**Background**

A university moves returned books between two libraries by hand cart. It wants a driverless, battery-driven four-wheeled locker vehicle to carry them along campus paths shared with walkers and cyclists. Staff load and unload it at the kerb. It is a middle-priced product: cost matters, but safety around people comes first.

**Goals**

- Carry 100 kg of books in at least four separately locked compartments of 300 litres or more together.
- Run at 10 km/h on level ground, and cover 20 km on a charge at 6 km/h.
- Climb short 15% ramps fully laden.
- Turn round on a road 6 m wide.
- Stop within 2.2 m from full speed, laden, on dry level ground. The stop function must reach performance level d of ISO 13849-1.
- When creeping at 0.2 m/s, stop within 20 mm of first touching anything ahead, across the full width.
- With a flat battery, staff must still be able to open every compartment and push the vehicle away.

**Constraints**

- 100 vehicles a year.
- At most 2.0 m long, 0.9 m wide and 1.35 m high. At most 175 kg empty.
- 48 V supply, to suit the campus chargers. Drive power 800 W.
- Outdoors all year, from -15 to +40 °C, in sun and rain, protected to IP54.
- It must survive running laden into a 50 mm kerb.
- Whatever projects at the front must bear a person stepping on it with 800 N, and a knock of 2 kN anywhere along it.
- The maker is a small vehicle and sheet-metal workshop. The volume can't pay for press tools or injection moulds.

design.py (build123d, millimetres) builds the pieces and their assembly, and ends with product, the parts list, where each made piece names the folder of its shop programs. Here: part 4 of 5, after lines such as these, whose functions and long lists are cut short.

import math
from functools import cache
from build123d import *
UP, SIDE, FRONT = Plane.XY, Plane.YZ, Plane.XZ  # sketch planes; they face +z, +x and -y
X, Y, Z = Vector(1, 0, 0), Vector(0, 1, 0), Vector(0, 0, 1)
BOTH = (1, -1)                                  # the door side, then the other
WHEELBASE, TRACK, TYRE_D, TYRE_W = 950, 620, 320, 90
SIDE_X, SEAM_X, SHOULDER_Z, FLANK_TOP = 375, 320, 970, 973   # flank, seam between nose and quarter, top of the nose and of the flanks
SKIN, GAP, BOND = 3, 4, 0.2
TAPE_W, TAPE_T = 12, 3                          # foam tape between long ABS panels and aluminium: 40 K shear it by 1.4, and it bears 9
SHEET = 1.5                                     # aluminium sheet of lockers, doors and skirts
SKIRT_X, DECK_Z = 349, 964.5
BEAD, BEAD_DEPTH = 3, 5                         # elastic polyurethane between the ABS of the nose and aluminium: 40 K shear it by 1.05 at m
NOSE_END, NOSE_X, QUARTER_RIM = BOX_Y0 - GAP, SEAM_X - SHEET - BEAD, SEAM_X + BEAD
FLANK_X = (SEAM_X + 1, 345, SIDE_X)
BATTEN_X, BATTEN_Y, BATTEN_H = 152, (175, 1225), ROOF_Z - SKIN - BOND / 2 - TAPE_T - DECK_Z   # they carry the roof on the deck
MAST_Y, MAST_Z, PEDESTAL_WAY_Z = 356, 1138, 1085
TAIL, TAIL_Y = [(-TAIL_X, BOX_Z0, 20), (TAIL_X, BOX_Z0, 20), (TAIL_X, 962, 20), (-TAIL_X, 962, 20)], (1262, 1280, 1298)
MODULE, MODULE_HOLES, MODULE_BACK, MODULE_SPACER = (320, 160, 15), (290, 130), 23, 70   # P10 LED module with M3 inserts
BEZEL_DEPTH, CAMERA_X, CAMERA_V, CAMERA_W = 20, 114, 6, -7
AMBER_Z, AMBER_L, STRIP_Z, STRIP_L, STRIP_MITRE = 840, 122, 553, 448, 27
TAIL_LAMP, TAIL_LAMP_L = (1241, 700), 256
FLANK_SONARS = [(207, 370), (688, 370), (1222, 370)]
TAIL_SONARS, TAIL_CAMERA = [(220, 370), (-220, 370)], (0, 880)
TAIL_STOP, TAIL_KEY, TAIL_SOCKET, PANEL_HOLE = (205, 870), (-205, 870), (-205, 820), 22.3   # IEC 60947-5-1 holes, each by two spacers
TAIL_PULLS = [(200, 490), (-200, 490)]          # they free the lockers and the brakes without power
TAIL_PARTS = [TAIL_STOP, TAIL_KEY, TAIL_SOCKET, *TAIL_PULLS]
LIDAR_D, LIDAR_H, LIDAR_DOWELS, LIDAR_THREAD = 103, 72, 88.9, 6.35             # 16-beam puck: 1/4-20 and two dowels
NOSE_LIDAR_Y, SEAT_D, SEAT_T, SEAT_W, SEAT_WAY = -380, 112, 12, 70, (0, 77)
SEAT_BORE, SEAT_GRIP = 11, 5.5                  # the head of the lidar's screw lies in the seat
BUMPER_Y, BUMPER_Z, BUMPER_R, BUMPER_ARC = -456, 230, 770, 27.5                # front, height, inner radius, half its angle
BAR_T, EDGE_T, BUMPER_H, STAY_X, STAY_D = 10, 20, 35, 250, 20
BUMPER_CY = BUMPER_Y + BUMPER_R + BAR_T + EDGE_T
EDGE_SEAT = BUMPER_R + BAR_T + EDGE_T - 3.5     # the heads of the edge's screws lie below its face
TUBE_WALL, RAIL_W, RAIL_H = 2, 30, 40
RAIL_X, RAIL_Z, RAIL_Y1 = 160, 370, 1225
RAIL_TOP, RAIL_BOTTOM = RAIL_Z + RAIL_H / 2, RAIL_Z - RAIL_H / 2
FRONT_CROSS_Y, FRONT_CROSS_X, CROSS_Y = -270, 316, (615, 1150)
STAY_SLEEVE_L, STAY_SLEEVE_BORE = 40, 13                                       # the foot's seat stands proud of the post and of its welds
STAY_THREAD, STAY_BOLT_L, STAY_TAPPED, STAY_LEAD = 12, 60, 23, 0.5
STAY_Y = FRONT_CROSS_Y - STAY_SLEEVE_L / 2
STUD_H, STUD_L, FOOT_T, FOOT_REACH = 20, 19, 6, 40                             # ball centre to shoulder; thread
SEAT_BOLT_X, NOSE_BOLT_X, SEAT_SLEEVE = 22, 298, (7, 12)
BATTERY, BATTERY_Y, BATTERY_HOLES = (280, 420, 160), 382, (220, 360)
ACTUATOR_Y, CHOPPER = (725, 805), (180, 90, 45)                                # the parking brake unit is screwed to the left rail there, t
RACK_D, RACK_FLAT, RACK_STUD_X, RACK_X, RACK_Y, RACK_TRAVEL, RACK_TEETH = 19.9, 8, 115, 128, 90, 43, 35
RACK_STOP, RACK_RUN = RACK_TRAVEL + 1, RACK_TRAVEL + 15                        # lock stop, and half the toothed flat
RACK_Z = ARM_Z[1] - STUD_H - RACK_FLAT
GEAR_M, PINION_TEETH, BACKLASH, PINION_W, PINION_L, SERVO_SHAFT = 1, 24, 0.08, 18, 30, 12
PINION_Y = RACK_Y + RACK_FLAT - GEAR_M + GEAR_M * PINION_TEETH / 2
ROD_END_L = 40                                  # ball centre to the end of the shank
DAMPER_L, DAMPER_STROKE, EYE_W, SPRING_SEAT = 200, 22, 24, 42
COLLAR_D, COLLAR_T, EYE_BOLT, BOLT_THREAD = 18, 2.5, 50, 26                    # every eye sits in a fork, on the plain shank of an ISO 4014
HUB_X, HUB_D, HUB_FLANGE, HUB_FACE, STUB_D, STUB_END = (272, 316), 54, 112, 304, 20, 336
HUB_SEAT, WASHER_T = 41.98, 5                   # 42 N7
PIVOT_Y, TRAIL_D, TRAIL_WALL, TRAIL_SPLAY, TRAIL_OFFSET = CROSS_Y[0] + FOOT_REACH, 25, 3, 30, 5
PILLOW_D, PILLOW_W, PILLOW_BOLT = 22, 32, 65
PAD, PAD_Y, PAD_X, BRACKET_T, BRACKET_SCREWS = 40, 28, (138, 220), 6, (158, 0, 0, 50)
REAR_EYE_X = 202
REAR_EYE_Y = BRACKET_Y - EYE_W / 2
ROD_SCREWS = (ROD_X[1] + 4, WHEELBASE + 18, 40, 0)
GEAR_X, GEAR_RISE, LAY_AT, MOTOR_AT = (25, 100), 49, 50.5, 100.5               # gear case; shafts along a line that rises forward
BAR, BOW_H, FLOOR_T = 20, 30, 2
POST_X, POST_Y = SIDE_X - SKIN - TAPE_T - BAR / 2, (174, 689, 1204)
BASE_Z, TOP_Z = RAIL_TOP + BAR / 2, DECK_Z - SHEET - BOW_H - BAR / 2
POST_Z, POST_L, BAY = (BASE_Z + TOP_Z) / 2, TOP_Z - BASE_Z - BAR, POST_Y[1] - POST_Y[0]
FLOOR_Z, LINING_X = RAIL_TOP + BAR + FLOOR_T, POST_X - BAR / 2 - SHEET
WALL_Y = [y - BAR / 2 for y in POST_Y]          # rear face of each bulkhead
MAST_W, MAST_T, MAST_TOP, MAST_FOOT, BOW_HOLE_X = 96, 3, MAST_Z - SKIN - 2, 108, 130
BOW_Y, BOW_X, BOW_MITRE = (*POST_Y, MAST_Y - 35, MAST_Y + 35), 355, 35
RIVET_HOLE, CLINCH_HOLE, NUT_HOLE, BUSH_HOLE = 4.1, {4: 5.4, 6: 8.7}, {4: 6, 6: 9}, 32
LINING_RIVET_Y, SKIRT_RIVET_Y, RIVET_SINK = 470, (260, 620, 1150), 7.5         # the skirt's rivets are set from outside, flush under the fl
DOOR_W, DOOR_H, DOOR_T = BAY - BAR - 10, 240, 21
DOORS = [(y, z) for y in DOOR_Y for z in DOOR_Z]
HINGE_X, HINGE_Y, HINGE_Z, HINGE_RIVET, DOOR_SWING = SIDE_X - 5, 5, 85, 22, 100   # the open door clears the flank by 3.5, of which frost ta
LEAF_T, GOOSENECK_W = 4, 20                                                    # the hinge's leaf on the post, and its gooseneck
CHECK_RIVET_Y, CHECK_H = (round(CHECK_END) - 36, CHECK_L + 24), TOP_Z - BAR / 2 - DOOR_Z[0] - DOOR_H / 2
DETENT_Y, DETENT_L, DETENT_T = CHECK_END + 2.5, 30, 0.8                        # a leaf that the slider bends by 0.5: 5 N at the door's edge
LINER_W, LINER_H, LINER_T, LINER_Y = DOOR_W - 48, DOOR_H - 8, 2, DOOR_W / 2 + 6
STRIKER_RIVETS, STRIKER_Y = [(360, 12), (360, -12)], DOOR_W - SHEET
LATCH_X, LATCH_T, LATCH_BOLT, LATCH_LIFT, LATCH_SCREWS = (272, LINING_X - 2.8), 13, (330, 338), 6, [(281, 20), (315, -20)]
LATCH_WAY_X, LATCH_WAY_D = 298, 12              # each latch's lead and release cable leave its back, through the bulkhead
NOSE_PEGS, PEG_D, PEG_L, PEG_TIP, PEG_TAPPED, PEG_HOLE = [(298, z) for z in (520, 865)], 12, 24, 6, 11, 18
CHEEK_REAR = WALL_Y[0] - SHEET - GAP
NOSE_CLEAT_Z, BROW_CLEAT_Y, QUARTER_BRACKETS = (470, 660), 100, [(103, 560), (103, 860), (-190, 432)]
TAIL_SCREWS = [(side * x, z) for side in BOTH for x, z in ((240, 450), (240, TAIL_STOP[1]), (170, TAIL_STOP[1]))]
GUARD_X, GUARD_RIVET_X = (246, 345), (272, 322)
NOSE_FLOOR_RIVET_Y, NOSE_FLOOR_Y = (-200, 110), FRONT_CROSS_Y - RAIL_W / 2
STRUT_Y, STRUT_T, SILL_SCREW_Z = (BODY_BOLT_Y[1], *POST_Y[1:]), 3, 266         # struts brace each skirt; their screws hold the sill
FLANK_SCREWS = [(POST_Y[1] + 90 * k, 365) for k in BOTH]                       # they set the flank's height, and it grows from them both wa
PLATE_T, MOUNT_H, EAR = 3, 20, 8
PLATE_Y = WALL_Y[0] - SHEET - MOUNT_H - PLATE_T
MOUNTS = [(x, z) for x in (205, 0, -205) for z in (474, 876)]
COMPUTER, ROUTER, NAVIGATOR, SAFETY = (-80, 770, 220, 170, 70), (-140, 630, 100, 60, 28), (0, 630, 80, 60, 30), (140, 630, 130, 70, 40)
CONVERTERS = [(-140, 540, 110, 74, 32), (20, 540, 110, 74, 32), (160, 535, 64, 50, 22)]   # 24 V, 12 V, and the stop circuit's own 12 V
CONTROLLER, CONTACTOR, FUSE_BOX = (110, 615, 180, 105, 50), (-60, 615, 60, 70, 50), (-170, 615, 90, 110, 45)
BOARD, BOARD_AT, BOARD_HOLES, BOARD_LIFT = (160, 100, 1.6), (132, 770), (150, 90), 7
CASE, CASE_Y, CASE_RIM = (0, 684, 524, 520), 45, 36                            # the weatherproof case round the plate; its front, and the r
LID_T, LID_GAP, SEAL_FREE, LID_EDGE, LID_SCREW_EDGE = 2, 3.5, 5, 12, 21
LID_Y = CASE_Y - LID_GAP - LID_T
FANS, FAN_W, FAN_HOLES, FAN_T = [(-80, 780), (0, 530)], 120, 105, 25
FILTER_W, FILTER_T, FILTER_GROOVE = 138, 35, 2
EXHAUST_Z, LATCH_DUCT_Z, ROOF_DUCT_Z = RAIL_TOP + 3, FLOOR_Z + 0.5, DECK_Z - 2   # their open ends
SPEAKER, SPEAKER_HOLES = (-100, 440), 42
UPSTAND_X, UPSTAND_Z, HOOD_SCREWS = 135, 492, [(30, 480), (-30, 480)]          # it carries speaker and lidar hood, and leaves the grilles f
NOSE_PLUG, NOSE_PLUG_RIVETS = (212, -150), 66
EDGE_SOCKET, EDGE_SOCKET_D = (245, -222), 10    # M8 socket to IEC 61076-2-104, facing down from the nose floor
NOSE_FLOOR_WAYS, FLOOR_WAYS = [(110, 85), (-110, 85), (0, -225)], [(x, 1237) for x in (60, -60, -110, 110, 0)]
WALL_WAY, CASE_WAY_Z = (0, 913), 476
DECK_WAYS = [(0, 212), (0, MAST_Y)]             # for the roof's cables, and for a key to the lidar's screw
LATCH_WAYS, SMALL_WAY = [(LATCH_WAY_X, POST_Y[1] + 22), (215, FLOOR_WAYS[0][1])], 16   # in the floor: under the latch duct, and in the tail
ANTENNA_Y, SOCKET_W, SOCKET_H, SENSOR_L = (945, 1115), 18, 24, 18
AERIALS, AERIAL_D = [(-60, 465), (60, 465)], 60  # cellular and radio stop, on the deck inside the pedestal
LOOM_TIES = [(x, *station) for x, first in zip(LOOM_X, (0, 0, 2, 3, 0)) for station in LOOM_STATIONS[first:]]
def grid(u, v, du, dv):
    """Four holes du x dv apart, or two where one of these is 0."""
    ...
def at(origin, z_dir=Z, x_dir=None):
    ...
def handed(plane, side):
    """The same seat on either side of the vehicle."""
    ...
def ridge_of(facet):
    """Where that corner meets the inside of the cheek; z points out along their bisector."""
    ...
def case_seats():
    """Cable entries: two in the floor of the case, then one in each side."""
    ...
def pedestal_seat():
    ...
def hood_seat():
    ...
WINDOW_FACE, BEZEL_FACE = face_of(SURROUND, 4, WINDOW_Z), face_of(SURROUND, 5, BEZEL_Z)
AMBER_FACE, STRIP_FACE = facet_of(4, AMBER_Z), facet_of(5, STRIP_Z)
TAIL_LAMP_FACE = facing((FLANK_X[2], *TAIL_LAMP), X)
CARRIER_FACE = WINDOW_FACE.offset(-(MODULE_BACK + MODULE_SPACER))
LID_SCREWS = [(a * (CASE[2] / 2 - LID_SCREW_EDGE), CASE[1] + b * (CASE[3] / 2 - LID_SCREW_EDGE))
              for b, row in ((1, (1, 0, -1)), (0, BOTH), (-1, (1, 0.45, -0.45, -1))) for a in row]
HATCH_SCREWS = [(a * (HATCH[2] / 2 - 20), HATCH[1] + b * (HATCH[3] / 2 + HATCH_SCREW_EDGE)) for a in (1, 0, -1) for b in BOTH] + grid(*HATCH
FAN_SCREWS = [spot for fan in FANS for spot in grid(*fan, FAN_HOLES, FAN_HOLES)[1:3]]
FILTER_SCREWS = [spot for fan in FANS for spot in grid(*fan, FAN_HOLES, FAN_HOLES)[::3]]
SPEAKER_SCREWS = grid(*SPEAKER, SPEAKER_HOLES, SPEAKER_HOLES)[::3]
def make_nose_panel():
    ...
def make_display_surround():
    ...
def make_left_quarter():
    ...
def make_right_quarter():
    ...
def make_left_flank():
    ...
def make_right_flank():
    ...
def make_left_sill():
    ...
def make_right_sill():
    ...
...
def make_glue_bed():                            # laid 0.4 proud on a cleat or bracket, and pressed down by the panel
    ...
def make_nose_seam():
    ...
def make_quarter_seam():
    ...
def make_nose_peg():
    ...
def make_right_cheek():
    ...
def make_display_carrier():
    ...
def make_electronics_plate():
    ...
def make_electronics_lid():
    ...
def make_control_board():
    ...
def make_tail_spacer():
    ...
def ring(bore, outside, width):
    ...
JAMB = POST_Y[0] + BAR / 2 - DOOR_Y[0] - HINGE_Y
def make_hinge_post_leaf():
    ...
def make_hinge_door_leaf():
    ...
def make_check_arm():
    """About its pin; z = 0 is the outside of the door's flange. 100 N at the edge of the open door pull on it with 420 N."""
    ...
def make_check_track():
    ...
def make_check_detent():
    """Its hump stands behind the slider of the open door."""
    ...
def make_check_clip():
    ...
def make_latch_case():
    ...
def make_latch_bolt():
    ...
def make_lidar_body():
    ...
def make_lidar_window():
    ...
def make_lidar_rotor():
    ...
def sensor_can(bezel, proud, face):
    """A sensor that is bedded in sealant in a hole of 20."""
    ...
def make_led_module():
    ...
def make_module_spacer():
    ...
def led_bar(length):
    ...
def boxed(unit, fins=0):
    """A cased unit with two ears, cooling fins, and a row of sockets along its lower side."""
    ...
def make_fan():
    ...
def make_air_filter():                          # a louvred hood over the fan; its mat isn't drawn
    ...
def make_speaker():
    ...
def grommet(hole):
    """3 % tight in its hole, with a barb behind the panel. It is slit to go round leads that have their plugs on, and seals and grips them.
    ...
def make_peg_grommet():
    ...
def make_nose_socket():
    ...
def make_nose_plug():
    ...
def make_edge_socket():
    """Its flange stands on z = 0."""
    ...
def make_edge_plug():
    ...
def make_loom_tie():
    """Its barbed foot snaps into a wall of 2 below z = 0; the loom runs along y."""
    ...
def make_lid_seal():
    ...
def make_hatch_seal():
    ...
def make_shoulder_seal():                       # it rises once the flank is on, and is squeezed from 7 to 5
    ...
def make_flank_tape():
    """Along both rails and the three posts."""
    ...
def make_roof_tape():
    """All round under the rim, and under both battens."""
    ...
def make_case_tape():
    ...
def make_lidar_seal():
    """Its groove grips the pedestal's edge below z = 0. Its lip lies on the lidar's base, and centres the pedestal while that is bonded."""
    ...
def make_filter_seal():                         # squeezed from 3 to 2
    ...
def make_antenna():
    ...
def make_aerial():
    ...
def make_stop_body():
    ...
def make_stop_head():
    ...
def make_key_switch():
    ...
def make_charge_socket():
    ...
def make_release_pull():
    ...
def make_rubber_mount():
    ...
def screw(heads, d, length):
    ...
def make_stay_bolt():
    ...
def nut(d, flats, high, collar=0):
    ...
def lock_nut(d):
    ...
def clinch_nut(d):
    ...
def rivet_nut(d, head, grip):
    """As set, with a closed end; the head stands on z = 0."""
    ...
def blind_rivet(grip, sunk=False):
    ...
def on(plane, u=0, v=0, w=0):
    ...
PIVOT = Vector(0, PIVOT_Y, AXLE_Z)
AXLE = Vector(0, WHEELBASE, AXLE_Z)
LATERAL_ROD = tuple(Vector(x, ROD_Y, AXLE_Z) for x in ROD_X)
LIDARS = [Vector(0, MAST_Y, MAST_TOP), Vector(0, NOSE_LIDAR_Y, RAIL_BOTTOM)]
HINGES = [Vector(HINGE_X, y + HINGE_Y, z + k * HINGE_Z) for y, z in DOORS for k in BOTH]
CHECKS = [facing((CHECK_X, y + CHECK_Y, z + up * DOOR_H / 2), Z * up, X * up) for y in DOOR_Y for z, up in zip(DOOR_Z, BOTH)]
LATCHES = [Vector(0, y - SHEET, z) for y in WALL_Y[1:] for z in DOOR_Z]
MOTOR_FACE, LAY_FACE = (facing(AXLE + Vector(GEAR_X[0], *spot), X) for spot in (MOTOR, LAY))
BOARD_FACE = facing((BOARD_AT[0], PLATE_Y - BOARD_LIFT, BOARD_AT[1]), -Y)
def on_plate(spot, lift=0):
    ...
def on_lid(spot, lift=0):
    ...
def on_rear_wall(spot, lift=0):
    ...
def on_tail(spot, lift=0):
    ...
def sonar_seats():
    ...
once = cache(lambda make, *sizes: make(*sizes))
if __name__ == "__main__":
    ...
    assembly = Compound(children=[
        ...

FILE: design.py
        *[on(SIDE, y, 0, LINING_X) * once(make_locker_front) for y in WALL_Y[:2]],  # Locker front
        *[on(SIDE, y, 0, -SKIRT_X) * once(make_side_lining) for y in WALL_Y[:2]],  # Side lining
        *[at((side * LINING_X, y + u, z), -X * side) * blind_rivet(3.5) for y in WALL_Y[:2] for side in BOTH for u, z in LINING_RIVETS],  # Lining rivet
        Pos(0, WALL_Y[0]) * make_shelf(),  # Shelf-1
        Pos(0, WALL_Y[1]) * make_rear_shelf(),  # Rear shelf-1
        *[Pos(0, y, 0) * once(make_shelf_rib) for y in WALL_Y[:2]],  # Shelf rib
        *[at((x, y + u, z), -Y) * blind_rivet(3) for y in WALL_Y[:2] for u, spots in zip((-SHEET, BAY - 2 * SHEET), SHELF_RIVETS) for x, z in spots],  # Shelf rivet
        at((LATCH_WAY_X, WALL_Y[1], LATCH_DUCT_Z), Y) * make_latch_duct(),  # Latch duct-1
        at((0, WALL_Y[0], ROOF_DUCT_Z), Y, X) * make_roof_duct(),  # Roof duct-1
        *[at((x, WALL_Y[1] - SHEET, z), -Y) * blind_rivet(3) for x, z in LATCH_DUCT_RIVETS],  # Duct rivet
        *[at((x, WALL_Y[0] - SHEET, z), -Y) * blind_rivet(3) for x, z in ROOF_DUCT_RIVETS],  # Duct rivet
        Pos(0, 0, DECK_Z - SHEET) * make_deck(),  # Deck-1
        *[Pos(side * BOW_HOLE_X, y, DECK_Z) * blind_rivet(3.5) for y in POST_Y for side in BOTH],  # Deck rivet
        Pos(0, MAST_Y) * make_lidar_mast(),  # Lidar mast-1
        *[Pos(side * BOW_HOLE_X, y, DECK_Z + MAST_T) * screw("cap", 6, 16) for y in BOW_Y[3:] for side in BOTH],  # Mast screw
        *[Pos(side * BOW_HOLE_X, y, DECK_Z - SHEET) * rivet_nut(6, SHEET, TUBE_WALL) for y in BOW_Y[3:] for side in BOTH],  # Mast nut
        Pos() * make_nose_floor(),  # Nose floor-1
        *[Pos(side * RAIL_X, y, RAIL_TOP + SHEET) * blind_rivet(3.5) for side in BOTH for y in NOSE_FLOOR_RIVET_Y],  # Floor rivet
        *[at((0, y, 0), Z, X * side) * once(make_wheel_liner) for y in (0, WHEELBASE) for side in BOTH],  # Wheel liner
        *[Pos(side * x, 0, RAIL_TOP + SHEET) * blind_rivet(3) for side in BOTH for x in GUARD_RIVET_X],  # Front liner rivet
        *[at((side * x, WHEELBASE, RAIL_TOP - SHEET), -Z) * blind_rivet(3.5) for side in BOTH for x in GUARD_RIVET_X],  # Rear liner rivet
        *[on(SIDE, w=x) * once(make_skirt) for x in (LINING_X, -SKIRT_X)],  # Skirt
        *[at((side * (POST_X + BAR / 2), y, BASE_Z), X * side) * blind_rivet(BAR + SHEET, True) for side in BOTH for y in SKIRT_RIVET_Y],  # Skirt rivet
        *[at((side * SKIRT_X, y, z), X * side) * blind_rivet(3) for side in BOTH for y, z in TAB_RIVETS],  # Tab rivet
        *[at((0, y, 0), Z, X * side) * once(make_skirt_strut) for side in BOTH for y in STRUT_Y],  # Skirt strut
        *[at((side * GUARD_RIVET_X[0], y, RAIL_TOP - STRUT_T), -Z) * blind_rivet(5) for side in BOTH for y in STRUT_Y],  # Strut rivet
        *[at((side * SKIRT_X, y, SILL_SCREW_Z), X * side) * once(make_sill_boss) for side in BOTH for y in STRUT_Y],  # Sill boss
        *[at((side * (LINING_X - STRUT_T), y, SILL_SCREW_Z), -X * side) * screw("button", 5, 12) for side in BOTH for y in STRUT_Y],  # Sill screw
        *[at((side * SKIRT_X, y, z), X * side) * once(make_sill_boss) for side in BOTH for y, z in FLANK_SCREWS],  # Sill boss
        *[at((side * LINING_X, y, z), -X * side) * screw("button", 5, 12) for side in BOTH for y, z in FLANK_SCREWS],  # Flank screw
        *[on(SIDE, w=x) * once(make_flank_tape) for x in (POST_X + BAR / 2, SKIN - SIDE_X)],  # Flank tape
        *[Pos(side * (FLANK_X[0] + 7), 0, DECK_Z) * once(make_shoulder_seal) for side in BOTH],  # Shoulder seal

        Pos() * make_left_flank(),  # Left flank-1
        Pos() * make_right_flank(),  # Right flank-1
        Pos() * make_left_sill(),  # Left sill-1
        Pos() * make_right_sill(),  # Right sill-1
        Pos() * make_roof(),  # Roof-1
        *[Pos(side * BATTEN_X, 0, DECK_Z + TAPE_T) * once(make_roof_batten) for side in BOTH],  # Roof batten
        Pos(0, 0, DECK_Z) * make_roof_tape(),  # Roof tape-1
        Pos() * make_pedestal(),  # Pedestal-1
        Pos(0, MAST_Y, MAST_Z) * make_lidar_seal(),  # Lidar seal-1
        Pos() * make_tail_panel(),  # Tail panel-1
        Pos(0, TAIL_Y[2] + SEAL_FREE) * make_hatch_seal(),  # Hatch seal-1
        on_tail((0, 0), LID_GAP) * make_tail_hatch(),  # Tail hatch-1
        *[on_tail(spot) * rivet_nut(4, LID_GAP, SKIN) for spot in HATCH_SCREWS],  # Hatch nut
        *[on_tail(spot, LID_GAP + SKIN) * screw("button", 4, 16) for spot in HATCH_SCREWS],  # Hatch screw
        *[on_rear_wall(spot) * once(make_tail_spacer) for spot in TAIL_SCREWS],  # Tail spacer
        *[at((x, WALL_Y[2] - SHEET, z), -Y) * screw("button", 5, 12) for x, z in TAIL_SCREWS],  # Tail screw
        *[on_tail(spot) * screw("button", 5, 12) for spot in TAIL_SCREWS],  # Tail screw
        *[on(handed(TAIL_LAMP_FACE, side), w=BOND / 2) * once(make_tail_lens) for side in BOTH],  # Tail lens
        *[on(handed(TAIL_LAMP_FACE, side), w=-SKIN - BOND / 2) * once(led_bar, TAIL_LAMP_L) for side in BOTH],  # Tail light

        *[Pos(0, y, z) * once(make_door) for y, z in DOORS],  # Door
        *[at((SIDE_X - SHEET - BOND / 2, y + LINER_Y, z), -X) * once(make_door_liner) for y, z in DOORS],  # Door liner
        *[on(SIDE, y + LINER_Y, z, SKIRT_X) * once(make_door_seal) for y, z in DOORS],  # Door seal
        *[Pos(0, y + STRIKER_Y, z) * once(make_striker) for y, z in DOORS],  # Striker
        *[at((x, y + DOOR_W, z + v), Y) * blind_rivet(3) for y, z in DOORS for x, v in STRIKER_RIVETS],  # Striker rivet
        *[Pos(pin) * once(make_hinge_post_leaf) for pin in HINGES],  # Hinge post leaf
        *[Pos(pin) * once(make_hinge_door_leaf) for pin in HINGES],  # Hinge door leaf
        *[at((POST_X, pin.Y + JAMB + LEAF_T, pin.Z + k * HINGE_RIVET), Y) * blind_rivet(LEAF_T + TUBE_WALL) for pin in HINGES for k in BOTH],  # Hinge rivet
        *[on(check) * once(make_check_arm) for check in CHECKS],  # Check arm
        *[on(check) * once(make_check_track) for check in CHECKS],  # Check track
        *[on(check, 0, DETENT_Y, 5.9) * once(make_check_detent) for check in CHECKS],  # Check detent
        *[at(check.offset(-2.4).origin, check.z_dir) * once(make_check_clip) for check in CHECKS],  # Check clip
        *[on(check, 0, v, CHECK_H + BAR) * blind_rivet(BAR + SHEET) for check in CHECKS for v in CHECK_RIVET_Y],  # Check rivet
        *[Pos(spot) * once(make_latch_case) for spot in LATCHES],  # Latch case
        *[Pos(spot) * once(make_latch_bolt) for spot in LATCHES],  # Latch bolt

        *[on(SIDE, spot.Y, spot.Z, LATCH_X[1]) * once(make_latch_seal) for spot in LATCHES],  # Latch seal
        *[at(spot + Vector(x, -LATCH_T, v), -Y) * screw("button", 4, 18) for spot in LATCHES for x, v in LATCH_SCREWS],  # Latch screw
        *[at(spot + Vector(x, SHEET, v), Y) * clinch_nut(4) for spot in LATCHES for x, v in LATCH_SCREWS],  # Latch nut

        Pos() * make_nose_panel(),  # Nose panel-1
        Pos() * make_display_surround(),  # Display surround-1
        Pos() * make_left_quarter(),  # Left quarter-1
        Pos() * make_right_quarter(),  # Right quarter-1
        Pos() * make_left_cheek(),  # Left cheek-1
        Pos() * make_right_cheek(),  # Right cheek-1
        *[Pos(side * NOSE_BOLT_X, FRONT_CROSS_Y, RAIL_TOP + 2 * SHEET) * clinch_nut(6) for side in BOTH],  # Cheek nut
        *[at((side * NOSE_BOLT_X, FRONT_CROSS_Y, RAIL_BOTTOM), -Z) * screw("cap", 6, 50) for side in BOTH],  # Nose screw
        *[at((side * x, WALL_Y[0] - SHEET, z), -Y) * once(make_nose_peg) for side in BOTH for x, z in NOSE_PEGS],  # Nose peg
        *[at((side * x, WALL_Y[0], z), Y) * screw("button", 6, 10) for side in BOTH for x, z in NOSE_PEGS],  # Peg screw
        *[at((side * x, CHEEK_REAR, z), Y) * once(make_peg_grommet) for side in BOTH for x, z in NOSE_PEGS],  # Peg grommet
        *[on(handed(seat, side)) * once(make_nose_cleat) for side in BOTH for seat, _ in cleat_seats()[:2]],  # Nose cleat
        *[on(handed(cleat_seats()[2][0], side)) * once(make_brow_cleat) for side in BOTH],  # Brow cleat
        *[at((side * SEAM_X, y, z), Z * side, X * side) * once(make_quarter_bracket) for side in BOTH for y, z in QUARTER_BRACKETS],  # Quarter bracket
        *[at((side * SEAM_X, y, z), X * side) * blind_rivet(3) for side in BOTH for y, z in cleat_rivets()],  # Cleat rivet
        *[at((side * (SEAM_X - SHEET), y, z), -X * side) * blind_rivet(3) for side in BOTH for y, z in BRACKET_RIVETS],  # Bracket rivet
        *[on(handed(seat, side)) * Rot(90 + round(lean), 0, 0) * once(make_glue_bed) for side in BOTH for seat, lean in cleat_seats()],  # Glue bed
        *[at((side * (SIDE_X - SKIN - BEAD), y, z), X * side, Z * side) * once(make_glue_bed) for side in BOTH for y, z in QUARTER_BRACKETS],  # Glue bed
        *[Pos(x, 0, 0) * once(make_nose_seam) for x in (NOSE_X, -NOSE_X - BEAD)],  # Nose seam
        *[Pos(x, 0, 0) * once(make_quarter_seam) for x in (SEAM_X, -QUARTER_RIM)],  # Quarter seam
        *[on(handed(ridge_of(AMBER_FACE), side)) * once(make_amber_lens) for side in BOTH],  # Amber lens
        *[on(handed(ridge_of(STRIP_FACE), side)) * once(make_corner_strip) for side in BOTH],  # Corner strip
        *[on(handed(AMBER_FACE, side), w=-SKIN - BOND / 2) * once(led_bar, AMBER_L) for side in BOTH],  # Indicator light
        *[on(handed(STRIP_FACE, side), w=-SKIN - BOND / 2) * once(led_bar, STRIP_L) for side in BOTH],  # Running light
        on(WINDOW_FACE, w=-2 * SKIN - BOND / 2) * make_display_window(),  # Display window-1
        on(CARRIER_FACE) * make_display_carrier(),  # Display carrier-1
        *[at((side * SEAM_X, y, z), X * side) * blind_rivet(3) for side in BOTH for y, z in CARRIER_RIVETS],  # Carrier rivet
        on(CARRIER_FACE, w=MODULE_SPACER) * make_led_module(),  # LED module-1
        *[on(CARRIER_FACE, u, v) * once(make_module_spacer) for u, v in grid(0, 0, *MODULE_HOLES)],  # Module spacer
        *[on(CARRIER_FACE, u, v, -SHEET) * Rot(180, 0, 0) * screw("cap", 3, 8) for u, v in grid(0, 0, *MODULE_HOLES)],  # Module screw
        on(BEZEL_FACE, w=-SKIN - BOND / 2) * make_camera_bezel(),  # Camera bezel-1
        Pos() * make_lidar_hood(),  # Lidar hood-1
        *[at((x, NOSE_FLOOR_Y - 3, z), -Y) * screw("button", 4, 8) for x, z in HOOD_SCREWS],  # Hood screw
        *[at((x, NOSE_FLOOR_Y + SHEET, z), Y) * clinch_nut(4) for x, z in HOOD_SCREWS],  # Hood nut
        Pos(*NOSE_PLUG, RAIL_TOP + SHEET) * make_nose_socket(),  # Nose socket-1
        Pos(*NOSE_PLUG, RAIL_TOP + SHEET) * make_nose_plug(),  # Nose plug-1
        *[Pos(x, y, RAIL_TOP + SHEET + 2) * blind_rivet(3.5) for x, y in grid(*NOSE_PLUG, NOSE_PLUG_RIVETS, 0)],  # Socket rivet
        at((*EDGE_SOCKET, RAIL_TOP), -Z) * make_edge_socket(),  # Edge socket-1
        Pos(*EDGE_SOCKET, RAIL_TOP + SHEET) * nut(EDGE_SOCKET_D, 12, 2.5),  # Edge socket nut-1
        at((*EDGE_SOCKET, RAIL_TOP), -Z) * make_edge_plug(),  # Edge plug-1
        Pos(LIDARS[1]) * make_lidar_seat(),  # Lidar seat-1
        *[at((side * SEAT_BOLT_X, FRONT_CROSS_Y, RAIL_BOTTOM - SEAT_T), -Z) * screw("cap", 6, 60) for side in BOTH],  # Seat screw
        *[Pos(side * SEAT_BOLT_X, FRONT_CROSS_Y, RAIL_TOP + SHEET) * clinch_nut(6) for side in BOTH],  # Seat nut
        Pos(0, BUMPER_CY, BUMPER_Z) * make_bumper_bar(),  # Bumper bar-1
        Pos(0, BUMPER_CY, BUMPER_Z) * make_safety_edge(),  # Safety edge-1
        *[Pos(0, BUMPER_CY, BUMPER_Z) * on(edge_screw_face(side), w=EDGE_SEAT) * screw("button", 5, 25) for side in BOTH],  # Edge screw
        *[at((side * STAY_X, STAY_Y, BUMPER_Z), -Y, X * side) * once(make_bumper_stay) for side in BOTH],  # Bumper stay
        *[at((side * STAY_X, STAY_Y + STAY_SLEEVE_L, BUMPER_Z), Y) * once(make_stay_bolt) for side in BOTH],  # Stay bolt

        *[Pos(spot) * Rot(0, 0, 90) * once(make_lidar_body) for spot in LIDARS],  # Lidar body
        *[Pos(spot) * once(make_lidar_window) for spot in LIDARS],  # Lidar window
        *[Pos(spot) * once(make_lidar_rotor) for spot in LIDARS],  # Lidar rotor
        at(LIDARS[0] - Z * MAST_T, -Z) * screw("cap", LIDAR_THREAD, 9.5),  # Roof lidar screw-1
        at(LIDARS[1] - Z * SEAT_GRIP, -Z) * screw("cap", LIDAR_THREAD, 12.7),  # Nose lidar screw-1
        *[on(seat) * once(sensor_can, 28, 3, 15) for seat in sonar_seats()],  # Ultrasonic sensor
        on(BEZEL_FACE, CAMERA_X, CAMERA_V, CAMERA_W - SKIN - BOND / 2) * once(sensor_can, 22, 2, 12),  # Camera-1
        on_tail(TAIL_CAMERA) * once(sensor_can, 22, 2, 12),  # Camera-2
        on(hood_seat()) * sensor_can(24, 3, 10),  # Daylight sensor-1
        *[Pos(0, y, DECK_Z) * once(make_antenna) for y in ANTENNA_Y],  # Satellite antenna
        Pos(*AERIALS[0], DECK_Z) * once(make_aerial),  # Cellular antenna-1
        Pos(*AERIALS[1], DECK_Z) * once(make_aerial),  # Radio stop antenna-1
        Pos(0, PLATE_Y) * make_electronics_plate(),  # Electronics plate-1
        *[on_plate(spot, -PLATE_T - MOUNT_H) * once(make_rubber_mount) for spot in MOUNTS],  # Rubber mount
        *[at((x, WALL_Y[0], z), Y) * once(ring, 6.4, 12, 1.6) for x, z in MOUNTS],  # Mount washer
        *[at((x, WALL_Y[0] + 1.6, z), Y) * screw("button", 6, 8) for x, z in MOUNTS],  # Mount screw
        *[on_plate(spot) * lock_nut(6) for spot in MOUNTS],  # Mount nut
        on_plate(COMPUTER) * boxed(COMPUTER, 18),  # Computer-1
        on_plate(ROUTER) * boxed(ROUTER),  # Router-1
        on_plate(NAVIGATOR) * boxed(NAVIGATOR),  # Inertial unit-1
        on_plate(SAFETY) * boxed(SAFETY),  # Safety controller-1
        on_plate(CONVERTERS[0]) * boxed(CONVERTERS[0], 10),  # Converter 24 V-1
        on_plate(CONVERTERS[1]) * boxed(CONVERTERS[1], 10),  # Converter 12 V-1
        on_plate(CONVERTERS[2]) * boxed(CONVERTERS[2], 6),  # Safety converter-1
        *[on_plate(spot, 3) * screw("button", 4, 8) for spot in PLATE_UNIT_HOLES],  # Unit screw
        *[at((x, PLATE_Y + PLATE_T, z), Y) * clinch_nut(4) for x, z in PLATE_UNIT_HOLES],  # Unit nut
        on(BOARD_FACE) * make_control_board(),  # Control board-1
        *[on_plate(spot, -PLATE_T) * once(ring, 3, 4.2, PLATE_T + BOARD_LIFT) for spot in grid(*BOARD_AT, *BOARD_HOLES)],  # Board standoff
        *[on(BOARD_FACE, u, v, BOARD[2]) * screw("cap", 3, 8) for u, v in grid(0, 0, *BOARD_HOLES)],  # Board screw
        on_rear_wall(CONTROLLER) * boxed(CONTROLLER, 14),  # Motor controller-1
        on_rear_wall(CONTACTOR) * boxed(CONTACTOR),  # Contactor-1
        on_rear_wall(FUSE_BOX) * boxed(FUSE_BOX),  # Fuse box-1
        *[on_rear_wall(spot, 3) * screw("button", 4, 8) for spot in TAIL_UNIT_HOLES],  # Power unit screw
        *[at((x, WALL_Y[2] - SHEET, z), -Y) * clinch_nut(4) for x, z in TAIL_UNIT_HOLES],  # Power unit nut
        Pos() * make_electronics_case(),  # Electronics case-1
        Pos(0, WALL_Y[0] - SHEET) * make_case_tape(),  # Case tape-1
        Pos(0, CASE_Y) * make_lid_seal(),  # Lid seal-1
        Pos(0, LID_Y) * make_electronics_lid(),  # Electronics lid-1
        *[on_lid(spot, -LID_T - LID_GAP) * rivet_nut(4, LID_GAP, SKIN) for spot in LID_SCREWS],  # Lid nut
        *[on_lid(spot) * screw("button", 4, 16) for spot in LID_SCREWS],  # Lid screw
        *[on_lid(spot) * once(make_fan) for spot in FANS],  # Fan
        *[on_lid(spot) * once(make_air_filter) for spot in FANS],  # Air filter
        *[on_lid(spot, FILTER_GROOVE - 3) * once(make_filter_seal) for spot in FANS],  # Filter seal
        *[on_lid(spot, FAN_T) * screw("button", 4, 30) for spot in FAN_SCREWS],  # Fan screw
        *[on_lid(spot, FILTER_T) * screw("cap", 4, 40) for spot in FILTER_SCREWS],  # Filter screw
        *[at((x, LID_Y + LID_T, z), Y) * clinch_nut(4) for x, z in AIR_NUTS],  # Fan nut
        on_lid((0, EXHAUST_Z)) * make_exhaust_duct(),  # Exhaust duct-1
        *[on_lid(spot, SHEET) * screw("button", 4, 8) for spot in EXHAUST_SCREWS],  # Exhaust screw
        at((SPEAKER[0], NOSE_FLOOR_Y, SPEAKER[1]), -Y) * make_speaker(),  # Speaker-1
        *[at((x, NOSE_FLOOR_Y - 3, z), -Y) * screw("button", 4, 8) for x, z in SPEAKER_SCREWS],  # Speaker screw
        *[at((x, NOSE_FLOOR_Y + SHEET, z), Y) * clinch_nut(4) for x, z in SPEAKER_SCREWS],  # Speaker nut
        on_tail(TAIL_STOP) * make_stop_body(),  # Stop button body-1
        on_tail(TAIL_STOP) * make_stop_head(),  # Stop button head-1
        on_tail(TAIL_KEY) * make_key_switch(),  # Key switch-1
        on_tail(TAIL_SOCKET) * make_charge_socket(),  # Charge socket-1
        on_tail(TAIL_PULLS[0]) * once(make_release_pull),  # Release pull-1
        on_tail(TAIL_PULLS[1]) * once(make_release_pull),  # Freewheel pull-1
        *[on_tail(spot, -SKIN - 5) * nut(22, 27, 5) for spot in TAIL_PARTS],  # Panel nut
        *[Pos(x, y, z) * once(grommet, BUSH_HOLE) for ways, z in ((NOSE_FLOOR_WAYS, RAIL_TOP + SHEET), (FLOOR_WAYS, FLOOR_Z), (DECK_WAYS, DECK_Z)) for x, y in ways],  # Grommet
        at((WALL_WAY[0], WALL_Y[0] - SHEET, WALL_WAY[1]), -Y) * once(grommet, BUSH_HOLE),  # Grommet
        *[on(seat) * once(grommet, BUSH_HOLE) for seat in (*case_seats(), pedestal_seat())],  # Grommet
        *[Pos(x, y, FLOOR_Z) * once(grommet, SMALL_WAY) for x, y in LATCH_WAYS],  # Small grommet
        *[at((side * LINING_X, y, z), -X * side) * once(grommet, SMALL_WAY) for side in BOTH for y, z in FLANK_SONARS],  # Small grommet
        *[at(spot, -Z) * once(make_loom_tie) for spot in LOOM_TIES],  # Cable tie
    ])

    # ======== The product
    def n(piece, first=1, last=None, step=1):
        return [f"{piece}-{k}" for k in range(first, (last or first) + 1, step)]

    def each(k, *pieces):
        return [f"{piece}-{k}" for piece in pieces]

    def pair(piece, k):
        return n(piece, 2 * k - 1, 2 * k)

    def made(material, finish, *names, **more):
        return {name: {"folder": name.lower().replace(" ", "_"), "material": material, "finish": finish, **more} for name in names}

    def standard(size, *names, **more):
        return {name: {"bought": size, **more} for name in names}

    def unit(what, *parts):
        return {name: {"bought": what, "material": material, "finish": finish, "grams": grams, **({"threads": threads} if threads else {})} for name, material, finish, grams, *threads in parts}

    def thread(d, start, end, male=False, **more):
        return {"male": male, "d": d, "pitch": {3: 0.5, 4: 0.7, 6: 1, 6.35: 1.27, 8: 1.25, 10: 1.5, 12: 1.75, 22: 1.5}[d], "from": list(start), "to": list(end), **more}

    def join(how, host, *copies):
        return [[copy, host, how] for copy in copies]

    def put(copies, way=None, travel=60):
        copies = [copies] if isinstance(copies, str) else copies
        return {"put": copies, **({} if way is None else {"from": list(way), "travel": travel})}

    def led(copies, *moves):
        return {**put(copies), "path": [list(move) for move in moves]}

    def gunned(*copies):
        return {"put": list(copies), "in_place": "poured"}

    def group(name, *steps):
        return {"group": name, "steps": list(steps)}

    def joint(name, kind, parent, where, axis, **more):
        return {"name": name, "type": kind, "on": parent, "moves": name, "at": list(where), "axis": list(axis), **more}

    def swing(run, rise):
        """How far an arm turns down and up until its damper ends, whose lower eye lies at run and rise from the pivot."""
        arm, top = math.hypot(run, rise), math.hypot(run, rise + DAMPER_L)
        angle = lambda length: math.degrees(math.acos((arm ** 2 + top ** 2 - length ** 2) / (2 * arm * top)))
        return [round(angle(DAMPER_L) - angle(DAMPER_L + k * DAMPER_STROKE), 2) for k in BOTH]

    SIDES = [(1, 1, "left"), (2, -1, "right")]
    CORNERS = [f"{end} {hand}" for end in ("front", "rear") for _, _, hand in SIDES]
    PURPLE, WHITE, BLACK, ALU = "#93356f paint", "white paint", "black paint", "aluminium"
    STEEL, INOX, PLASTIC, CAST = "steel", "stainless steel", "black plastic", "aluminium A380"
    DOOR_CHECK = "sliding door check with hold-open detent, arm 280, stainless"

    pieces = {
        **made("mild steel S235", BLACK, "Rail", "Front cross tube", "Cross tube", "Hanger", "Pivot hanger", "Bumper post", "Long sleeve", "Short sleeve", "Seat sleeve", "Battery tray"),
        **made("structural steel S355", BLACK, "Hanger foot", "Subframe plate", "Tower lug", "Rear lug", "Tow eye", "Pivot sleeve", "Wishbone leg", "Joint ring", "Damper lug", "Trailing arm", "Axle bracket", "Bumper bar",
               "Pivot lug", "Left brace", "Right brace", "Axle lug", "Stay sleeve"),
        **made("structural steel S355", "zinc steel", "Left steering arm", "Right steering arm", "Rod bracket", "Hub washer"),
        **made("steel C45", "zinc steel", "Knuckle", "Front hub", "Rear hub", "Lateral rod", "Pivot tube"),
        **made("steel C45", "blackened steel", "Bearing spacer"),
        **made("alloy steel 42CrMo4", "blackened steel", "Rack", "Pinion"),
        **made("phosphor bronze", "bronze", "Rack bush", "Rack guide"),
        **made("aluminium 6061-T6", ALU, "Rack housing", "Tail spacer", "Sill boss", "Nose peg", "Body spacer"),
        **made("aluminium 6061-T6", WHITE, "Lidar seat"),
        **made("aluminium 6063-T6", ALU, "Base rail", "Floor bearer", "Post", "Top rail", "Roof bow", "Mast bow", "Header"),
        **made("aluminium 5052-H32", ALU, "Cargo floor", "Middle bulkhead", "Rear bulkhead", "Side lining", "Shelf", "Lidar mast", "Display carrier", "Electronics plate", "Electronics lid", "Skirt strut",
               "Rear shelf", "Shelf rib", "Latch duct", "Roof duct", "Exhaust duct", "Nose cleat", "Brow cleat", "Quarter bracket"),
        **made("aluminium 5052-H32", BLACK, "Deck", "Skirt", "Wheel liner", "Nose floor", "Front bulkhead", "Locker front"),
        **made("aluminium 5052-H32", PURPLE, "Door", "Left cheek", "Right cheek"),
        **made("stainless steel 304", "stainless steel", "Striker", "Bumper stay"),
        **made("ABS", PURPLE, "Left flank", "Right flank", "Left quarter", "Right quarter"),
        **made("ABS", WHITE, "Left sill", "Right sill", "Roof", "Pedestal", "Display surround"),
        **made("ABS", BLACK, "Nose panel", "Tail panel", "Tail hatch"),
        **made("ABS", "grey plastic", "Door liner", "Electronics case", "Roof batten"),
        **made("foam", "black rubber", "Door seal", "Latch seal"),
        **made("resin", "#f7b514 plastic", "Amber lens"),
        **made("acrylic", "#e9ecf2 plastic", "Corner strip"),
        **made("acrylic", "#b3182b plastic", "Tail lens"),
        **made("acrylic", "#3a080e plastic", "Display window"),
        **made("PA12", WHITE, "Camera bezel"),
        **made("PA12", BLACK, "Lidar hood"),
        **made("FR4", "green", "Control board"),
        **unit("scooter wheel 320 x 90, air tyre on a 6 inch split aluminium rim, 4 holes on PCD 90, 150 kg",
               ("Tyre", "rubber", "black rubber", 2100), ("Inner rim", CAST, BLACK, 700), ("Outer rim", CAST, "#d5d8dc paint", 400)),
        **unit("transaxle gearbox 18:1 with differential, wheel encoders, drum brakes, 48 V 800 W brushless motor and 12 V 6 N m spring brake",
               ("Transaxle case", CAST, ALU, 3300, *(thread(8, (side * x, -PAD_Y, z), (side * x, -11, z)) for side in BOTH for x, z in grid(*BRACKET_SCREWS)),
                *(thread(10, (side * REAR_EYE_X, -PAD_Y, 0), (side * REAR_EYE_X, -11.5, 0)) for side in BOTH),
                *(thread(8, (x, y - WHEELBASE, PAD / 2), (x, y - WHEELBASE, 4)) for x, y in grid(*ROD_SCREWS))),
               ("Differential", STEEL, STEEL, 1000), ("Layshaft", STEEL, STEEL, 580),
               *((name, STEEL, STEEL, grams, thread(12, (0, 0, HUB_X[1] + WASHER_T), (0, 0, STUB_END), True)) for name, grams in (("Left half shaft", 680), ("Right half shaft", 990))),
               ("Axle bearing outer ring", STEEL, STEEL, 70), ("Axle bearing inner ring", STEEL, STEEL, 36), ("Brake shoes", STEEL, "zinc steel", 380),
               ("Drive motor", CAST, BLACK, 3300), ("Motor rotor", STEEL, STEEL, 1700), ("Motor brake", STEEL, "zinc steel", 1100)),
        **unit("steering servo 48 V 100 W with 50:1 planetary gearbox, absolute encoder and CAN drive, IP65", ("Steering servo", CAST, BLACK, 1600), ("Servo shaft", STEEL, STEEL, 140)),
        **unit("coil-over damper, 200 between 10 mm ball eyes, stroke 44, with bump rubber; dual-rate spring, wire 6, free length 154, 20 N/mm for the first 20 mm, then 50 N/mm",
               ("Damper body", CAST, BLACK, 210), ("Damper rod", STEEL, "chrome", 160), ("Coil spring", "spring steel", "#c0281e paint", 370), ("Damper eye ball", STEEL, STEEL, 25), ("Bump rubber", "rubber NR", "black rubber", 4)),
        **unit("sealed suspension ball joint, press-in 28 x 20, stud M10",
               ("Ball joint socket", STEEL, "zinc steel", 80), ("Ball joint stud", STEEL, STEEL, 36, thread(10, (0, 0, STUD_H), (0, 0, STUD_H + STUD_L), True))),
        **unit("sealed pillow ball joint, press-in 28 x 20, bore 10, 32 wide, 25 kN", ("Pillow socket", STEEL, "zinc steel", 55), ("Pillow ball", STEEL, STEEL, 45)),
        **unit("hexagon bolt ISO 4014 M10 x 50 with plain shank, grade 8.8", ("Damper bolt", STEEL, "zinc steel", 42, thread(10, (0, 0, BOLT_THREAD - EYE_BOLT), (0, 0, -EYE_BOLT), True))),
        **unit("hexagon bolt ISO 4014 M10 x 65 with plain shank, grade 8.8", ("Pillow bolt", STEEL, "zinc steel", 51, thread(10, (0, 0, BOLT_THREAD - PILLOW_BOLT), (0, 0, -PILLOW_BOLT), True))),
        **unit("sealed angle ball joint M10, 20 degrees each way",
               ("Rod end", STEEL, "zinc steel", 70, thread(10, (ROD_END_L, 0, 0), (ROD_END_L - 22, 0, 0))), ("Rod end stud", STEEL, STEEL, 36, thread(10, (0, 0, STUD_H), (0, 0, STUD_H + STUD_L), True))),
        **unit("sealed angle ball joint, shank M10 left-hand, stud M10, 20 degrees each way",
               ("Left-hand rod end", STEEL, "zinc steel", 70, thread(10, (ROD_END_L, 0, 0), (ROD_END_L - 22, 0, 0), left=True)), ("Left-hand rod end stud", STEEL, STEEL, 36, thread(10, (0, 0, STUD_H), (0, 0, STUD_H + STUD_L), True))),
        **unit("thin hexagon nut M10 left-hand", ("Left-hand jam nut", STEEL, "zinc steel", 6, thread(10, (0, 0, 0), (0, 0, 5), left=True))),
        **unit("turnbuckle stud M10 x 60, right-hand and left-hand, hexagon 13",     # it sets the toe
               ("Tie rod", STEEL, "zinc steel", 38, *(thread(10, (0, 0, 4 * k), (0, 0, 30 * k), True, left=k < 0) for k in BOTH))),
        **unit("flanged plain bush 14 x 16 x 17, flange 22, plastic", ("Pivot bush", "acetal (POM)", "grey plastic", 1.5)),
        **unit("rubber safety edge 35 x 20 with rigid end plugs, contact strip with 8k2 end resistor, 12 V", ("Safety edge", "rubber EPDM", "black rubber", 380)),
        **unit("rubber bellows 28 / 20, 28 to 114 long", ("Bellows", "rubber CR", "black rubber", 14)),
        **unit("parallel key DIN 6885 B 4 x 4 x 22", ("Pinion key", STEEL, STEEL, 3)),
        **unit("parallel key DIN 6885 B 6 x 6 x 22", ("Hub key", STEEL, STEEL, 6)),
        **unit("electric parking brake cable puller 12 V 24 W with hand release", ("Parking brake unit", "PA6-GF30", PLASTIC, 900, *(thread(8, (0, y, 0), (-14, y, 0)) for y in ACTUATOR_Y))),
        **unit("brake chopper for 48 V with resistor 1.8 ohm, cuts in at 56 V, 1.7 kW for 5 s and 300 W steadily, with thermostat, IP65",
               ("Brake chopper", CAST, ALU, 1200, *(thread(8, (0, y, 0), (-14, y, 0)) for y in ACTUATOR_Y))),
        **unit("sealed LiFePO4 battery pack 48 V 30 Ah, 15 cells in series, IP67, with BMS protection and CAN, thermistor and 80 A fuse", ("Battery", STEEL, BLACK, 16000, *(thread(8, (x, y, 0), (x, y, 14)) for x, y in grid(0, 0, *BATTERY_HOLES)))),
        **unit("concealed locker hinge, opens 108 degrees, cast stainless, 700 N", ("Hinge post leaf", INOX, INOX, 42), ("Hinge door leaf", INOX, INOX, 22)),
        **unit(DOOR_CHECK, ("Check track", INOX, INOX, 105), ("Check arm", INOX, INOX, 58)),
        **standard(DOOR_CHECK, "Check detent", material="stainless spring steel 301", finish=INOX, grams=0.6, flexible=True),
        **unit("solenoid locker latch 12 V 0.8 A with door switch, push-out spring and sheathed release cable, rear outlet", ("Latch case", STEEL, "zinc steel", 140), ("Latch bolt", STEEL, STEEL, 9)),
        **unit("16-beam lidar 103 x 72, 12 V 8 W, 10 Hz motor",
               ("Lidar body", CAST, "#d5d8dc paint", 480, thread(LIDAR_THREAD, (0, 0, 0), (0, 0, 10))), ("Lidar window", "PC", "#10242a plastic", 30), ("Lidar rotor", CAST, BLACK, 320)),
        **unit("socket cap screw 1/4-20 x 3/8", ("Roof lidar screw", STEEL, STEEL, 5, thread(LIDAR_THREAD, (0, 0, 0), (0, 0, -9.5), True))),
        **unit("socket cap screw 1/4-20 x 1/2", ("Nose lidar screw", STEEL, STEEL, 6, thread(LIDAR_THREAD, (0, 0, 0), (0, 0, -12.7), True))),
        **unit("ultrasonic sensor 12 V 0.3 W, LIN bus, barrel 20", ("Ultrasonic sensor", "PBT", PLASTIC, 15)),
        **unit("USB camera 5 V 1 W, IP67, barrel 20", ("Camera", "PBT", PLASTIC, 25)),
        **unit("daylight sensor 12 V 0.1 W, LIN bus, barrel 20", ("Daylight sensor", "PC", "dark grey plastic", 10)),
        **unit("satellite patch antenna 5 V, self-adhesive", ("Satellite antenna", "ABS", "white plastic", 140)),
        **unit("cellular puck antenna, self-adhesive", ("Cellular antenna", "ABS", PLASTIC, 70)),
        **unit("868 MHz puck antenna, self-adhesive", ("Radio stop antenna", "ABS", PLASTIC, 70)),
        **unit("sealed connector, 24 poles, keyed and latching, IP67", ("Nose socket", "PBT", PLASTIC, 35), ("Nose plug", "PBT", PLASTIC, 30)),
        **unit("circular connector M8 A, 3 pins, panel socket, 60 V 3 A, IP67",
               ("Edge socket", "brass", "chrome", 8, thread(10, (0, 0, 0), (0, 0, -12), True, pitch=0.75), thread(8, (0, 0, 3), (0, 0, -4), pitch=1))),
        **unit("circular connector M8 A, 3 pins, moulded cable plug, 60 V 3 A, IP67", ("Edge plug", "PBT", PLASTIC, 7, thread(8, (0, 0, 3.5), (0, 0, -4), True, pitch=1))),
        **unit("panel nut M10 x 0.75", ("Edge socket nut", "brass", "chrome", 1, thread(10, (0, 0, 0), (0, 0, 2.5), pitch=0.75))),
        **unit("red LED display module P10 with control card, 320 x 160, 12 V 20 W", ("LED module", "PC", PLASTIC, 420, *(thread(3, (u, v, 0), (u, v, 8)) for u, v in grid(0, 0, *MODULE_HOLES)))),
        **unit("hexagon standoff M3 x 70, male and female", ("Module spacer", "brass", "brass", 15, thread(3, (0, 0, 0), (0, 0, 9)), thread(3, (0, 0, MODULE_SPACER), (0, 0, MODULE_SPACER + 6), True))),
        **unit("potted LED bar 12 V 2 W, amber, self-adhesive", ("Indicator light", "PC", "#f7b514 plastic", 16)),
        **unit("potted LED bar 12 V 4 W, white, self-adhesive", ("Running light", "PC", "white plastic", 65)),
        **unit("potted LED bar 12 V 2 W, red, self-adhesive", ("Tail light", "PC", "red plastic", 36)),
        **unit("fanless vehicle computer 24 V 60 W with CAN, USB, Ethernet and isolated digital outputs", ("Computer", CAST, "dark grey paint", 2900)),
        **unit("cellular router 12 V 5 W with radio stop receiver, 2 NC", ("Router", STEEL, BLACK, 260)),
        **unit("inertial and satellite navigation unit 12 V 3 W", ("Inertial unit", CAST, "#c0281e paint", 200)),
        **unit("safety controller 12 V 3 W, PL d: two-channel inputs with test pulses, 8k2 edge input, two encoder inputs that monitor speed and braking ramp, force-guided contacts, coded plugs",
               ("Safety controller", "PA6", "yellow plastic", 340)),
        **unit("DC converter 48 V to 24 V, 150 W", ("Converter 24 V", CAST, ALU, 480)),
        **unit("DC converter 48 V to 12 V, 240 W, 20 A", ("Converter 12 V", CAST, ALU, 520)),
        **unit("DC converter 48 V to 12 V, 30 W, current limit 2.5 A", ("Safety converter", CAST, ALU, 130)),
        **unit("brushless motor controller 48 V 60 A with CAN, forward and reverse enables and charge inhibit input, IP65", ("Motor controller", CAST, ALU, 1100)),
        **unit("contactor 48 V 100 A with precharge and mirror contact, 12 V coil, IP65", ("Contactor", "PBT", PLASTIC, 380)),
        **unit("fuse box 58 V with isolator relay: fuses 60 A, 10 A, 10 A and 15 A, IP65", ("Fuse box", "PBT", PLASTIC, 450)),
        **unit("axial fan 120 x 120 x 25, 12 V 4 W", ("Fan", "PBT", PLASTIC, 160)),
        **unit("louvred hood 138 x 138 for a 120 fan, with filter mat, IP54", ("Air filter", "ABS", PLASTIC, 130)),
        **unit("full-range loudspeaker 52 x 52 x 30, 8 ohm, 5 W", ("Speaker", STEEL, BLACK, 110)),
        **unit("one-piece emergency stop switch 22 mm, IP65, latching, twist release, 2 NC",
               ("Stop button body", "PA6", "yellow plastic", 40, thread(22, (0, 0, 0), (0, 0, -14), True)), ("Stop button head", "PA6", "red plastic", 14)),
        **unit("key switch 22 mm, 60 V 2 A, key withdrawn", ("Key switch", "zinc", "chrome", 60, thread(22, (0, 0, 0), (0, 0, -14), True))),
        **unit("charge socket 22 mm, 60 V 15 A, with cap and inhibit pin", ("Charge socket", "PA6", PLASTIC, 35, thread(22, (0, 0, 0), (0, 0, -14), True))),
        **unit("lockable pull knob 22 mm for Bowden cables", ("Release pull", "zinc", "chrome", 110, thread(22, (0, 0, 0), (0, 0, -14), True))),
        **unit("lockable pull knob 22 mm for Bowden cables, with a switch 12 V, 2 NC, that is forced open by the first 2 mm of its pull, IP65",
               ("Freewheel pull", "zinc", "chrome", 125, thread(22, (0, 0, 0), (0, 0, -14), True))),
        **unit("panel nut M22 x 1.5", ("Panel nut", "brass", "chrome", 10, thread(22, (0, 0, 0), (0, 0, 5)))),
        **unit("anti-vibration mount, rubber 20 across and 20 high, M6 male and female", ("Rubber mount", "rubber NR", "black rubber", 20, thread(6, (0, 0, 0), (0, 0, 6)), thread(6, (0, 0, MOUNT_H), (0, 0, MOUNT_H + 18), True))),
        **unit("slit rubber cable grommet with a sealing skin, for a hole of 32", ("Grommet", "rubber EPDM", "black rubber", 3)),
        **unit("slit rubber cable grommet with a sealing skin, for a hole of 16", ("Small grommet", "rubber EPDM", "black rubber", 1)),
        **unit("open rubber grommet, bore 12, for a hole of 18", ("Peg grommet", "rubber EPDM", "black rubber", 1.5)),
        **unit("self-adhesive soft foam sealing tape 8 x 5, 1.8 m", ("Lid seal", "foam", "black rubber", 7)),
        **unit("self-adhesive soft foam sealing tape 8 x 5, 1.4 m", ("Hatch seal", "foam", "black rubber", 6)),
        **unit("self-adhesive precompressed foam sealing tape 10 x 7", ("Shoulder seal", "foam", "black rubber", 8)),
        **unit("acrylic foam bonding tape 12 x 3, 3.7 m", ("Flank tape", "foam", "black rubber", 95)),
        **unit("acrylic foam bonding tape 12 x 3, 5.1 m", ("Roof tape", "foam", "black rubber", 130)),
        **unit("acrylic foam bonding tape 12 x 3, 2.2 m", ("Case tape", "foam", "black rubber", 55)),
        **unit("elastic polyurethane adhesive sealant, 3 ml", ("Glue bed", "rubber", "black rubber", 3.5)),
        **unit("elastic polyurethane adhesive sealant, 15 ml", ("Nose seam", "rubber", "black rubber", 18)),

        **unit("elastic polyurethane adhesive sealant, 15 ml, painted over", ("Quarter seam", "rubber", PURPLE, 18)),
        **unit("rubber lip grommet for a pipe of 103, hole 109, wall 3", ("Lidar seal", "rubber EPDM", "black rubber", 8)),
        **unit("self-adhesive foam gasket 134 x 134 x 3 for a fan hood", ("Filter seal", "foam", "black rubber", 1)),
        **unit("flanged button head screw M8 x 40, flange 17.8", ("Body bolt", STEEL, "zinc steel", 20, thread(8, (0, 0, 0), (0, 0, -40), True))),
        **unit("hex flange bolt M12 x 60, class 10.9, zinc flake, DIN 6921", ("Stay bolt", STEEL, "zinc steel", 72, thread(STAY_THREAD, (0, 0, -3.5), (0, 0, -STAY_BOLT_L), True))),
        **standard("push-mount cable tie 4.8 wide, for a hole of 6.5", "Cable tie", material="PA6", finish=PLASTIC, grams=1, flexible=True),
        **standard("closed blind rivet nut M6, flat head", "Mast nut", material=STEEL, finish="zinc steel", grams=5, set=True, threads=[thread(6, (0, 0, -4.5), (0, 0, -13))]),
        **standard("closed blind rivet nut M4, spacer head 3.5", "Lid nut", "Hatch nut", material=STEEL, finish="zinc steel", grams=3, set=True, threads=[thread(4, (0, 0, -4.5), (0, 0, -13))]),
        **standard("circlip DIN 471 28 x 1.5", "Circlip", material="spring steel", finish="blackened steel", grams=3, flexible=True),
        **standard("BEARING 6004", "Hub bearing outer ring", "Hub bearing inner ring", type="6004-2RS"),   # a lip seal on each side, greased for life
        **standard("sealed blind rivet 4 x 8, aluminium", *(f"{name} rivet" for name in ("Bulkhead", "Lining", "Deck", "Floor", "Rear liner", "Tab", "Shelf", "Front liner", "Striker", "Carrier", "Duct", "Cleat", "Bracket", "Socket")),
                   material="aluminium AlMg3.5", finish=ALU, grams=0.7, set=True),
        **standard("countersunk blind rivet 4 x 25, aluminium", "Skirt rivet", material="aluminium AlMg3.5", finish=ALU, grams=1.2, set=True),
        **standard("blind rivet 4 x 10, stainless", "Strut rivet", "Hinge rivet", material=INOX, finish=INOX, grams=1.5, set=True),
        **standard("blind rivet 4 x 25, stainless", "Check rivet", material=INOX, finish=INOX, grams=3, set=True),
        **standard("ISO4017 M10x130", "Pivot bolt"), **standard("ISO4017 M8x45", "Tray bolt"),
        **standard("ISO4762 M10x16", "Wheel bolt", finish="blackened steel"), **standard("ISO4762 M8x20", "Axle screw"), **standard("ISO4762 M6x60", "Seat screw"), **standard("ISO4762 M6x16", "Mast screw", "Housing bolt"),
        **standard("ISO4017 M8x40", "Brake unit screw"), **standard("ISO4762 M5x16", "Servo screw"), **standard("ISO4762 M3x8", "Module screw", "Board screw"),
        **standard("ISO4762 M6x50", "Nose screw"), **standard("ISO7380 M8x12", "Battery screw"), **standard("ISO10642 M6x16", "Arm screw"), **standard("ISO7380 M6x10", "Peg screw"), **standard("ISO7380 M6x8", "Mount screw"),
        **standard("ISO7380 M5x25", "Edge screw", finish="stainless steel"), **standard("ISO7380 M5x12", "Tail screw", "Sill screw", "Flank screw", finish=INOX),
        **standard("ISO4762 M4x40", "Filter screw"), **standard("ISO7380 M4x30", "Fan screw"), **standard("ISO7380 M4x18", "Latch screw"), **standard("ISO7380 M4x16", "Lid screw"), **standard("ISO7380 M4x16", "Hatch screw", finish=INOX),
        **standard("ISO7380 M4x8", "Unit screw", "Power unit screw", "Speaker screw", "Hood screw", "Exhaust screw"),
        **standard("ISO7040 M12", "Hub nut"), **standard("ISO7040 M10", "Pivot nut", "Damper nut", "Stud nut", "Pillow nut"), **standard("ISO7040 M8", "Tray nut"), **standard("ISO7040 M6", "Mount nut"),
        **standard("ISO4035 M10", "Jam nut"), **standard("ISO7089 M6", "Mount washer"), **standard("DIN6799 4", "Check clip"), **standard("ISO4026 M4x5", "Pinion set screw"),
        **standard("CLINCH M4", "Latch nut", "Power unit nut", "Unit nut", "Speaker nut", "Hood nut", "Fan nut"), **standard("CLINCH M6", "Cheek nut", "Seat nut"), **standard("STANDOFF M3x10", "Board standoff"),
    }

    # ---- What moves as one, and how
    wheel_parts = lambda k: [*each(k, "Tyre", "Inner rim", "Outer rim"), *n("Wheel bolt", 4 * k - 3, 4 * k)]
    bodies = {
        "frame": n("Rail", 1, 2),
        "steering": ["Pinion-1", "Pinion key-1", "Pinion set screw-1", "Servo shaft-1"],
        "rack": ["Rack-1", *n("Left-hand rod end stud", 1, 2)],
        "rear axle": [*each(1, "Transaxle case", "Drive motor", "Motor brake", "Rod bracket", "Pillow socket"), *each(5, "Joint ring", "Circlip"), *n("Axle screw", 1, 6), "Rod end stud-4", "Stud nut-4",
                      *(c for k in (1, 2) for c in (*each(k, "Trailing arm", "Axle bracket", "Axle lug", "Axle bearing outer ring", "Brake shoes"), *each(3 + 2 * k, "Damper eye ball", "Damper bolt")))],
        "lateral rod": ["Lateral rod-1", *pair("Rod end", 2), *pair("Jam nut", 2)],
        "drive": ["Differential-1"], "layshaft": ["Layshaft-1"], "motor rotor": ["Motor rotor-1"],
        "roof lidar": ["Lidar rotor-1"], "nose lidar": ["Lidar rotor-2"], "stop button": ["Stop button head-1"],
    }
    RACK_RATE = math.pi * GEAR_M * PINION_TEETH / 360
    LOCK, ROLL = round(RACK_TRAVEL / RACK_RATE), swing(REAR_EYE_X, 0)[1]
    joints = [
        joint("steering", "hinge", "frame", (0, PINION_Y, RACK_Z), Z, range=[-LOCK, LOCK]),
        joint("rack", "slide", "frame", (0, RACK_Y, RACK_Z), X),
        joint("rear axle", "ball", "frame", PIVOT, X, range={"turn": swing(REAR_EYE_Y - PIVOT_Y, 0), "tilt": [-ROLL, ROLL]}),
        joint("lateral rod", "ball", "frame", LATERAL_ROD[0], X),
        joint("drive", "hinge", "rear axle", AXLE + X * (GEAR_X[0] + 40), X),
        joint("layshaft", "hinge", "rear axle", LAY_FACE.origin + X * 40, X),
        joint("motor rotor", "hinge", "rear axle", MOTOR_FACE.origin, X),
        joint("roof lidar", "hinge", "frame", LIDARS[0] + Z * 36, Z),
        joint("nose lidar", "hinge", "frame", LIDARS[1] + Z * 36, Z),
        joint("stop button", "slide", "frame", on_tail(TAIL_STOP).position, -Y, range=[0, 5], holds_by=["Stop button body-1", "Stop button head-1"]),
    ]
    loops = [{"between": ["lateral rod", "rear axle"], "type": "ball", "at": list(LATERAL_ROD[1]), "axis": list(X)}]
    couples = [
        {"follows": "rack", "drive": "steering", "ratio": RACK_RATE, "between": ["Rack-1", "Pinion-1"]},
        {"follows": "layshaft", "drive": "drive", "ratio": -4, "between": ["Layshaft-1", "Differential-1"], "unit": True},
        {"follows": "motor rotor", "drive": "layshaft", "ratio": -4.5, "between": ["Motor rotor-1", "Layshaft-1"], "unit": True},
    ]
    drives = [
        {"joint": "drive", "by": ["Drive motor-1", "Motor rotor-1"], "rated": 42, "peak": 118, "speed": 1000, "brake": True},      # 2.5 and 7 N m x 18 x 0.94
        {"joint": "steering", "by": ["Steering servo-1", "Servo shaft-1"], "rated": 8, "peak": 14, "speed": 240},
        *({"joint": name, "by": each(k, "Lidar body", "Lidar rotor"), "rated": 0.02, "peak": 0.04, "speed": 3600} for k, name in ((1, "roof lidar"), (2, "nose lidar"))),
    ]
    stops = [{"joint": "rack", "at": side * RACK_STOP, "between": ["Rack-1", "Rack guide-1"]} for side in BOTH]
    springs = []
